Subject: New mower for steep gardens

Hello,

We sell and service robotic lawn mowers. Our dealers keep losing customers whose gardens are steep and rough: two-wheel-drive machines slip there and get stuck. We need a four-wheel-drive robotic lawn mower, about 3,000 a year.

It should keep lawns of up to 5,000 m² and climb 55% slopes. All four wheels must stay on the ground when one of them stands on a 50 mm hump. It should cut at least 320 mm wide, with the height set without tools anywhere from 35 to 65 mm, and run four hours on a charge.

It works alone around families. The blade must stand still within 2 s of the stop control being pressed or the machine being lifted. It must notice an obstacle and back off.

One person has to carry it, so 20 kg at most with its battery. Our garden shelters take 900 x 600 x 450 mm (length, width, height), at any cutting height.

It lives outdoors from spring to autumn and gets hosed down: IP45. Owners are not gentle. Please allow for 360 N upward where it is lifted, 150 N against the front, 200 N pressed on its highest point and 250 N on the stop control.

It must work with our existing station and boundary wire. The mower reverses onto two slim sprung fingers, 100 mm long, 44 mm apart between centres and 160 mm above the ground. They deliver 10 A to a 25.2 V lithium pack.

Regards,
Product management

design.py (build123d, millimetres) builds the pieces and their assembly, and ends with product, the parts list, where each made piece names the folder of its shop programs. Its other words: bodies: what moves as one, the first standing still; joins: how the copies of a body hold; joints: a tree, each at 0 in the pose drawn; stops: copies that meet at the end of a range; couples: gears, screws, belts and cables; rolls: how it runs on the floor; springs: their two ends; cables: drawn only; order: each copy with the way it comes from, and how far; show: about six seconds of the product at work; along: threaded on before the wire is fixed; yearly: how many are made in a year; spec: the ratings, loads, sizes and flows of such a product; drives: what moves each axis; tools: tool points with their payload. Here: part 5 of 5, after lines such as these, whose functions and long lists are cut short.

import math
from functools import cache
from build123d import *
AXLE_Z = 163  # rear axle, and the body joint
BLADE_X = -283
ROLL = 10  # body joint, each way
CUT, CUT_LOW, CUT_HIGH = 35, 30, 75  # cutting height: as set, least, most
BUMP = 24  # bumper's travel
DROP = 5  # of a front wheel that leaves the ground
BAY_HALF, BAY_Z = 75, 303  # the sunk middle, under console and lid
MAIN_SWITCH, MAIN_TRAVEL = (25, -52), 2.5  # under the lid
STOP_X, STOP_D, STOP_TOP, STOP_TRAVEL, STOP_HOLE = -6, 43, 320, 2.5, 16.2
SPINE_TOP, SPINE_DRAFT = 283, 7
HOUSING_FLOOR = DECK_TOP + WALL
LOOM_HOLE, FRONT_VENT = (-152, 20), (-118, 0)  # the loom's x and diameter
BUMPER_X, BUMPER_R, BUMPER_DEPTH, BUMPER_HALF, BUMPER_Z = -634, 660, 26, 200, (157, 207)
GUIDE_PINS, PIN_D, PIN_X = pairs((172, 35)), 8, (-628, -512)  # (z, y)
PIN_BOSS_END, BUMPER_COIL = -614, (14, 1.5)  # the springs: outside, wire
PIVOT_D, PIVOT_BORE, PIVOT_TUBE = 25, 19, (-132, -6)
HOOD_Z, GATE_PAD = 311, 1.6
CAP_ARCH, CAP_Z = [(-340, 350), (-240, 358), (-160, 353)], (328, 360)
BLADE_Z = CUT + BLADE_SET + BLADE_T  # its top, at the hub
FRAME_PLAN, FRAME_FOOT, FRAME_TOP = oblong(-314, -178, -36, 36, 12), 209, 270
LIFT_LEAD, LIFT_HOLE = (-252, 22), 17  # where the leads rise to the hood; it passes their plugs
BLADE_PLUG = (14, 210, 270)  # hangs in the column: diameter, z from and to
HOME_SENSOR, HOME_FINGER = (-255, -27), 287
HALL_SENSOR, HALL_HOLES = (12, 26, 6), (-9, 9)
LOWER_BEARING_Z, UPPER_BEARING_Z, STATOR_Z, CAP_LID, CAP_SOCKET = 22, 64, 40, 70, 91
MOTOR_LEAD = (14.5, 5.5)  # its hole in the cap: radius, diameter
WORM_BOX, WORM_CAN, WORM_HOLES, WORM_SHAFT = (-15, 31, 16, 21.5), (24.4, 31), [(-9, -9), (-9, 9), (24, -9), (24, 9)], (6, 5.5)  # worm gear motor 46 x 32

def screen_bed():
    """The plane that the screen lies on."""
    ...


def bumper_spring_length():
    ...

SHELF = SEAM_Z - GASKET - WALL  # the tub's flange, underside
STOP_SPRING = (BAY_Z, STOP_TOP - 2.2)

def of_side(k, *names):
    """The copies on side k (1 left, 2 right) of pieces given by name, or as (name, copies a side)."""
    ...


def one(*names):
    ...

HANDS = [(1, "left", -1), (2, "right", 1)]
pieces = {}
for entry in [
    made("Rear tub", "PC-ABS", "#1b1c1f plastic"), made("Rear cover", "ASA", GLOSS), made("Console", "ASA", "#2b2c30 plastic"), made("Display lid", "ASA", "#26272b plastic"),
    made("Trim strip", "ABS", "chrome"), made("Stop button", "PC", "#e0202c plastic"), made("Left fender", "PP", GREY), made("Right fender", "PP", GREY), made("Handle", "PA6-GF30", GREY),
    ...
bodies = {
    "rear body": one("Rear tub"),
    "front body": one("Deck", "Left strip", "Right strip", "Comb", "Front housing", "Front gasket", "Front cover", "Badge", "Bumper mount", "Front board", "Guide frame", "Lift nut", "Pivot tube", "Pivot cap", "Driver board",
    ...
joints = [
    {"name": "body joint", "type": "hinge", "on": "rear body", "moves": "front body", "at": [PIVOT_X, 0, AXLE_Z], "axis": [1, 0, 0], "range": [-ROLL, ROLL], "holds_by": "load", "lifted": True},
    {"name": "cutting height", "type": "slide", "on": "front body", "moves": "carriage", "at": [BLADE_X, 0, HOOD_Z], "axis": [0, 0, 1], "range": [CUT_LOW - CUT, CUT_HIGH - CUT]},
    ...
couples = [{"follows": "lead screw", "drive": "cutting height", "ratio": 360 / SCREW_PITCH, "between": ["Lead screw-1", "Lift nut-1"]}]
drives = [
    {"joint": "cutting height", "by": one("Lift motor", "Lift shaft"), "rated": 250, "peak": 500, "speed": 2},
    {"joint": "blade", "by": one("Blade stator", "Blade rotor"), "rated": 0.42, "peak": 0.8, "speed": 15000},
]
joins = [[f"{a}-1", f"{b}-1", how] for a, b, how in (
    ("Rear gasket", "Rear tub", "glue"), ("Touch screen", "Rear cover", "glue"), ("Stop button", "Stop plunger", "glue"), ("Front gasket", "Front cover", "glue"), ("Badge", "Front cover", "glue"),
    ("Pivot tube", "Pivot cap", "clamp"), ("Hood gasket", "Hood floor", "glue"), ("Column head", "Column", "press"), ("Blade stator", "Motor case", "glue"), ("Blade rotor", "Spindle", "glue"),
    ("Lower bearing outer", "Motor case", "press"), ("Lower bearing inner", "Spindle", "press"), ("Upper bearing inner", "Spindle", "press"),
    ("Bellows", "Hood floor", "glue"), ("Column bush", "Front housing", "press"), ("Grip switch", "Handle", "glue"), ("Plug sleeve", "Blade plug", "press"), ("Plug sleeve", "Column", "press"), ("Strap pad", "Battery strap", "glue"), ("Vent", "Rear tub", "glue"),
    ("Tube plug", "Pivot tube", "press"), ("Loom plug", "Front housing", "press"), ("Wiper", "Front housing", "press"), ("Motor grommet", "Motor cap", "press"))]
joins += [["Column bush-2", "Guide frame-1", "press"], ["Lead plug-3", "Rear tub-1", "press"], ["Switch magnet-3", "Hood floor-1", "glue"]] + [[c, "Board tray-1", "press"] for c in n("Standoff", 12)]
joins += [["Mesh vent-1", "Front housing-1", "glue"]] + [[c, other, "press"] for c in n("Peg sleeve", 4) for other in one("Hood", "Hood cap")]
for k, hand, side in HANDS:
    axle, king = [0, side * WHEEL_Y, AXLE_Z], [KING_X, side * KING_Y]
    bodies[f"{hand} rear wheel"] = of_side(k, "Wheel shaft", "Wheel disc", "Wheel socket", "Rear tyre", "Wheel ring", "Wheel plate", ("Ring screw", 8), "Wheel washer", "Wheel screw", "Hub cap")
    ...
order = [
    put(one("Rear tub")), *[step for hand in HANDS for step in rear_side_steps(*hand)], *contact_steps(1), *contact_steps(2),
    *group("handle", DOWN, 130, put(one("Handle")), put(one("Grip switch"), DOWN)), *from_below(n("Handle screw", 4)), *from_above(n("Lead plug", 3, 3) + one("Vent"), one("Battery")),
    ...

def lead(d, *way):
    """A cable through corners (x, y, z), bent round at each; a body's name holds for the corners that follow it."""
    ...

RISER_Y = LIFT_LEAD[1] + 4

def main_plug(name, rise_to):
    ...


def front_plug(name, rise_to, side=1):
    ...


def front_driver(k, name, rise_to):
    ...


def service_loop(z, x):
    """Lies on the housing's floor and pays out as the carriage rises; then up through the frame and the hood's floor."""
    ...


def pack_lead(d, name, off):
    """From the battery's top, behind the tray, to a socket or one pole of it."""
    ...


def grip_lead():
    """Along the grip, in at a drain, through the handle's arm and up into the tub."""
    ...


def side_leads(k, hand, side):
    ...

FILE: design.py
# Rails: BAT, 25.2 V from the pack, XT60 plug, 30 A fuse; MOT, from BAT through the 40 A stop relay; ON, from BAT through a 2 A fuse and the main switch, for the relay's coil and the main board's converters;
# 5 V 1.5 A and 3.3 V 0.5 A on the main board (from ON) and the front board (from MOT). With the main switch off, nothing draws on the pack and no motor can run.
# The charge contacts feed the pack with 10 A through a 15 A fuse and a transistor that acts as a diode.
# Current limits: blade 9.3 A, rear wheels 2 x 4.2 A, front wheels 2 x 1.7 A, steering and lift 3 x 1.9 A; 26.8 A in all. Each brushless driver reports its current to its controller.
# Stop: the stop switch lies in the relay's coil circuit, and it or the grip switch clears a latch on the main board, which only a new start from the screen sets again. Unless that latch is set, the relay is open
# and every driver's BRAKE line is pulled high, with no controller taking part; 34 ohms from ON to MOT keep the drivers' logic alive, but pass too little to drive, and a diode keeps MOT from feeding ON.
# Lift: a front wheel that drops works its lift switch, which brakes the blade in the same way after 0.1 s; the tilt sensor tells of overturning.
# Braking shorts the windings: the blade stands in under 1.5 s, at 25 to 30 A for the first half second, which warms its windings by 8 K.
# Main board: pack and its thermistor, charge contacts, main, stop and grip switches, rain electrodes, screen; a lead (MOT, return, speed, direction, brake, tacho, current) to each wheel driver;
# the loom through the body joint (two 2.5 mm2 cores on an XT60 plug, and beside it a small plug with CAN and the latch's line).
# Front board: a like lead to each hub driver and to the blade's driver; H-bridges for both steering motors and the lift motor with its encoder; angle boards, bumper, lift and home switches, wire coils.
cables = [
    pack_lead(4, "battery", -3.6), pack_lead(4, "battery", 3.6), pack_lead(2, "thermistor", 0), grip_lead(),
    lead(3.5, "rear body", (*MAIN_SWITCH, BAY_Z - 32.2), (*MAIN_SWITCH, 258), *main_plug("switch", 242)),
    lead(3.5, "rear body", (STOP_X, 0, BAY_Z - 30.2), (STOP_X, 0, 260), *main_plug("stop", 238)),
    lead(3, "rear body", screen_bed().position, (screen_bed().position.X, 0, 264), *main_plug("screen", 255)),
    lead(8, "rear body", *main_plug("loom", 254)[::-1], (88, 0, 254), (88, 0, 182), (15, 0, AXLE_Z), (PIVOT_TUBE[1], 0, AXLE_Z), "front body", (PIVOT_TUBE[0] + 12, 0, AXLE_Z), (LOOM_HOLE[0], 0, AXLE_Z), (LOOM_HOLE[0], 0, 228),
         (-176, -58, 228), (-385, -58, 228), (-430, 0, 240), *front_plug("loom", 240)),
    lead(5, "front body", *front_plug("blade", 227)[::-1], (-400, -12, 227), *front_driver(2, "in", 227)),
    lead(4.6, "front body", *front_driver(2, "motor", 230)[::-1], (-335, 24, 230), (-322, 63, 214), *service_loop(HOUSING_FLOOR + 2.6, LIFT_LEAD[0] - 2.4), (LIFT_LEAD[0] - 2.4, RISER_Y, 335), (BLADE_X, 0, 335), (BLADE_X, 0, BLADE_PLUG[2])),
    lead(4.6, "carriage", (BLADE_X, 0, BLADE_PLUG[1]), (BLADE_X, 0, BLADE_PLUG[1] - 10), (BLADE_X + MOTOR_LEAD[0], 0, 150), (BLADE_X + MOTOR_LEAD[0], 0, BLADE_Z + STATOR_Z + 19)),
    lead(3.5, "front body", *front_plug("lift", 226)[::-1], (-400, 12, 226), (-362, 66, 222), (-325, 67, 206), *service_loop(HOUSING_FLOOR + 7.5, LIFT_LEAD[0] + 2.4), (LIFT_LEAD[0] + 2.4, RISER_Y, 328), (LIFT_LEAD[0] + 2.4, WORM_CAN[0] / 2, 328)),
    lead(2.5, "front body", (HOME_SENSOR[0], HOME_SENSOR[1] - HALL_SENSOR[0] / 2, FRAME_TOP + 3), (HOME_SENSOR[0], -47, FRAME_TOP + 3), (-280, -55, 250), (-390, -55, 250), (-470, 0, 250), *front_plug("home", 250)),
    *[cable for hand in HANDS for cable in side_leads(*hand)],
]
product = {
    "name": "Four-wheel-drive robotic lawn mower",
    "yearly": 3000,
    "pieces": pieces,
    "bodies": bodies,
    "joins": joins,
    "joints": joints,
    "couples": couples,
    "drives": drives,
    "stops": [{"joint": "body joint", "at": side * -ROLL, "between": [f"Roll buffer-{k}", "Rear tub-1"]} for k, _, side in HANDS]
    + [{"joint": "bumper", "at": BUMP, "between": one("Bumper", "Bumper mount")}, {"joint": "bumper", "at": 0, "between": one("Bumper clip", "Bumper mount")},
       {"joint": "stop button", "at": STOP_TRAVEL, "between": one("Stop button", "Rear cover")}]
    + [{"joint": f"{hand} wheel drop", "at": at, "between": pair} for k, hand, _ in HANDS for at, pair in ((0, [f"Kingpin-{k}", f"King bush-{2 * k - 1}"]), (-DROP, of_side(k, "King circlip", "Steering gear")))],
    "springs": [{"copy": f"Bumper spring-{k}", "from": ["bumper", [PIN_BOSS_END, y, z]], "to": ["front body", [PIN_BOSS_END + bumper_spring_length(), y, z]]} for k, (z, y) in enumerate(GUIDE_PINS, 1)]
    + [{"copy": "Stop spring-1", "from": ["rear body", [STOP_X, 0, STOP_SPRING[0]]], "to": ["stop button", [STOP_X, 0, STOP_SPRING[1]]]},
       {"copy": "Bellows-1", "from": ["front body", [BLADE_X, 0, SPINE_TOP]], "to": ["carriage", [BLADE_X, 0, HOOD_Z]]}],
    "rolls": {"along": [-1, 0, 0], "wheels": [[f"{hand} {end} wheel", f"{end.title()} tyre-{k}"] for k, hand, _ in HANDS for end in ("rear", "front")]},
    "tools": [{"on": "Blade-1", "at": [BLADE_X, 0, CUT], "payload_kg": 0}],
    "cables": cables,
    "order": order,
    "show": [
        {"move": {"cutting height": CUT_HIGH - CUT}, "seconds": 1},
        {"move": {"cutting height": 10, "blade": 720}, "seconds": 1},
        {"move": {"roll": 250, "blade": 2160, "body joint": 6}, "seconds": 1, "steady": True},
        {"move": {"roll": 500, "blade": 3600, "body joint": 0}, "seconds": 1, "steady": True},
        {"move": {"bumper": BUMP, "blade": 3960}, "seconds": 0.3},
        {"move": {"bumper": 0, "roll": 300, "blade": 4680}, "seconds": 0.8},
        {"move": {"left steering": 70, "right steering": 50, "blade": 5400}, "seconds": 0.9},
        {"move": {"left steering": 0, "right steering": 0, "lid": 70, "stop button": STOP_TRAVEL}, "seconds": 1},
    ],
    "spec": {
        "size": [816, 522, 358], "grams": 18700, "volts": 25.2, "watts": 65, "run_hours": 4,
        "ip": 45,
        "loads": [{"on": "Handle-1", "newtons": 360, "way": [0, 0, 1], "at": [174, 0, SHELF - 20]}, {"on": "Bumper-1", "newtons": 150, "way": [1, 0, 0], "at": [BUMPER_X, 0, sum(BUMPER_Z) / 2]},
                  {"on": "Hood cap-1", "newtons": 200, "way": [0, 0, -1], "at": [CAP_ARCH[1][0], 0, CAP_ARCH[1][1]]}, {"on": "Stop button-1", "newtons": 250, "way": [0, 0, -1], "at": [STOP_X, 0, STOP_TOP]}],
    },
}
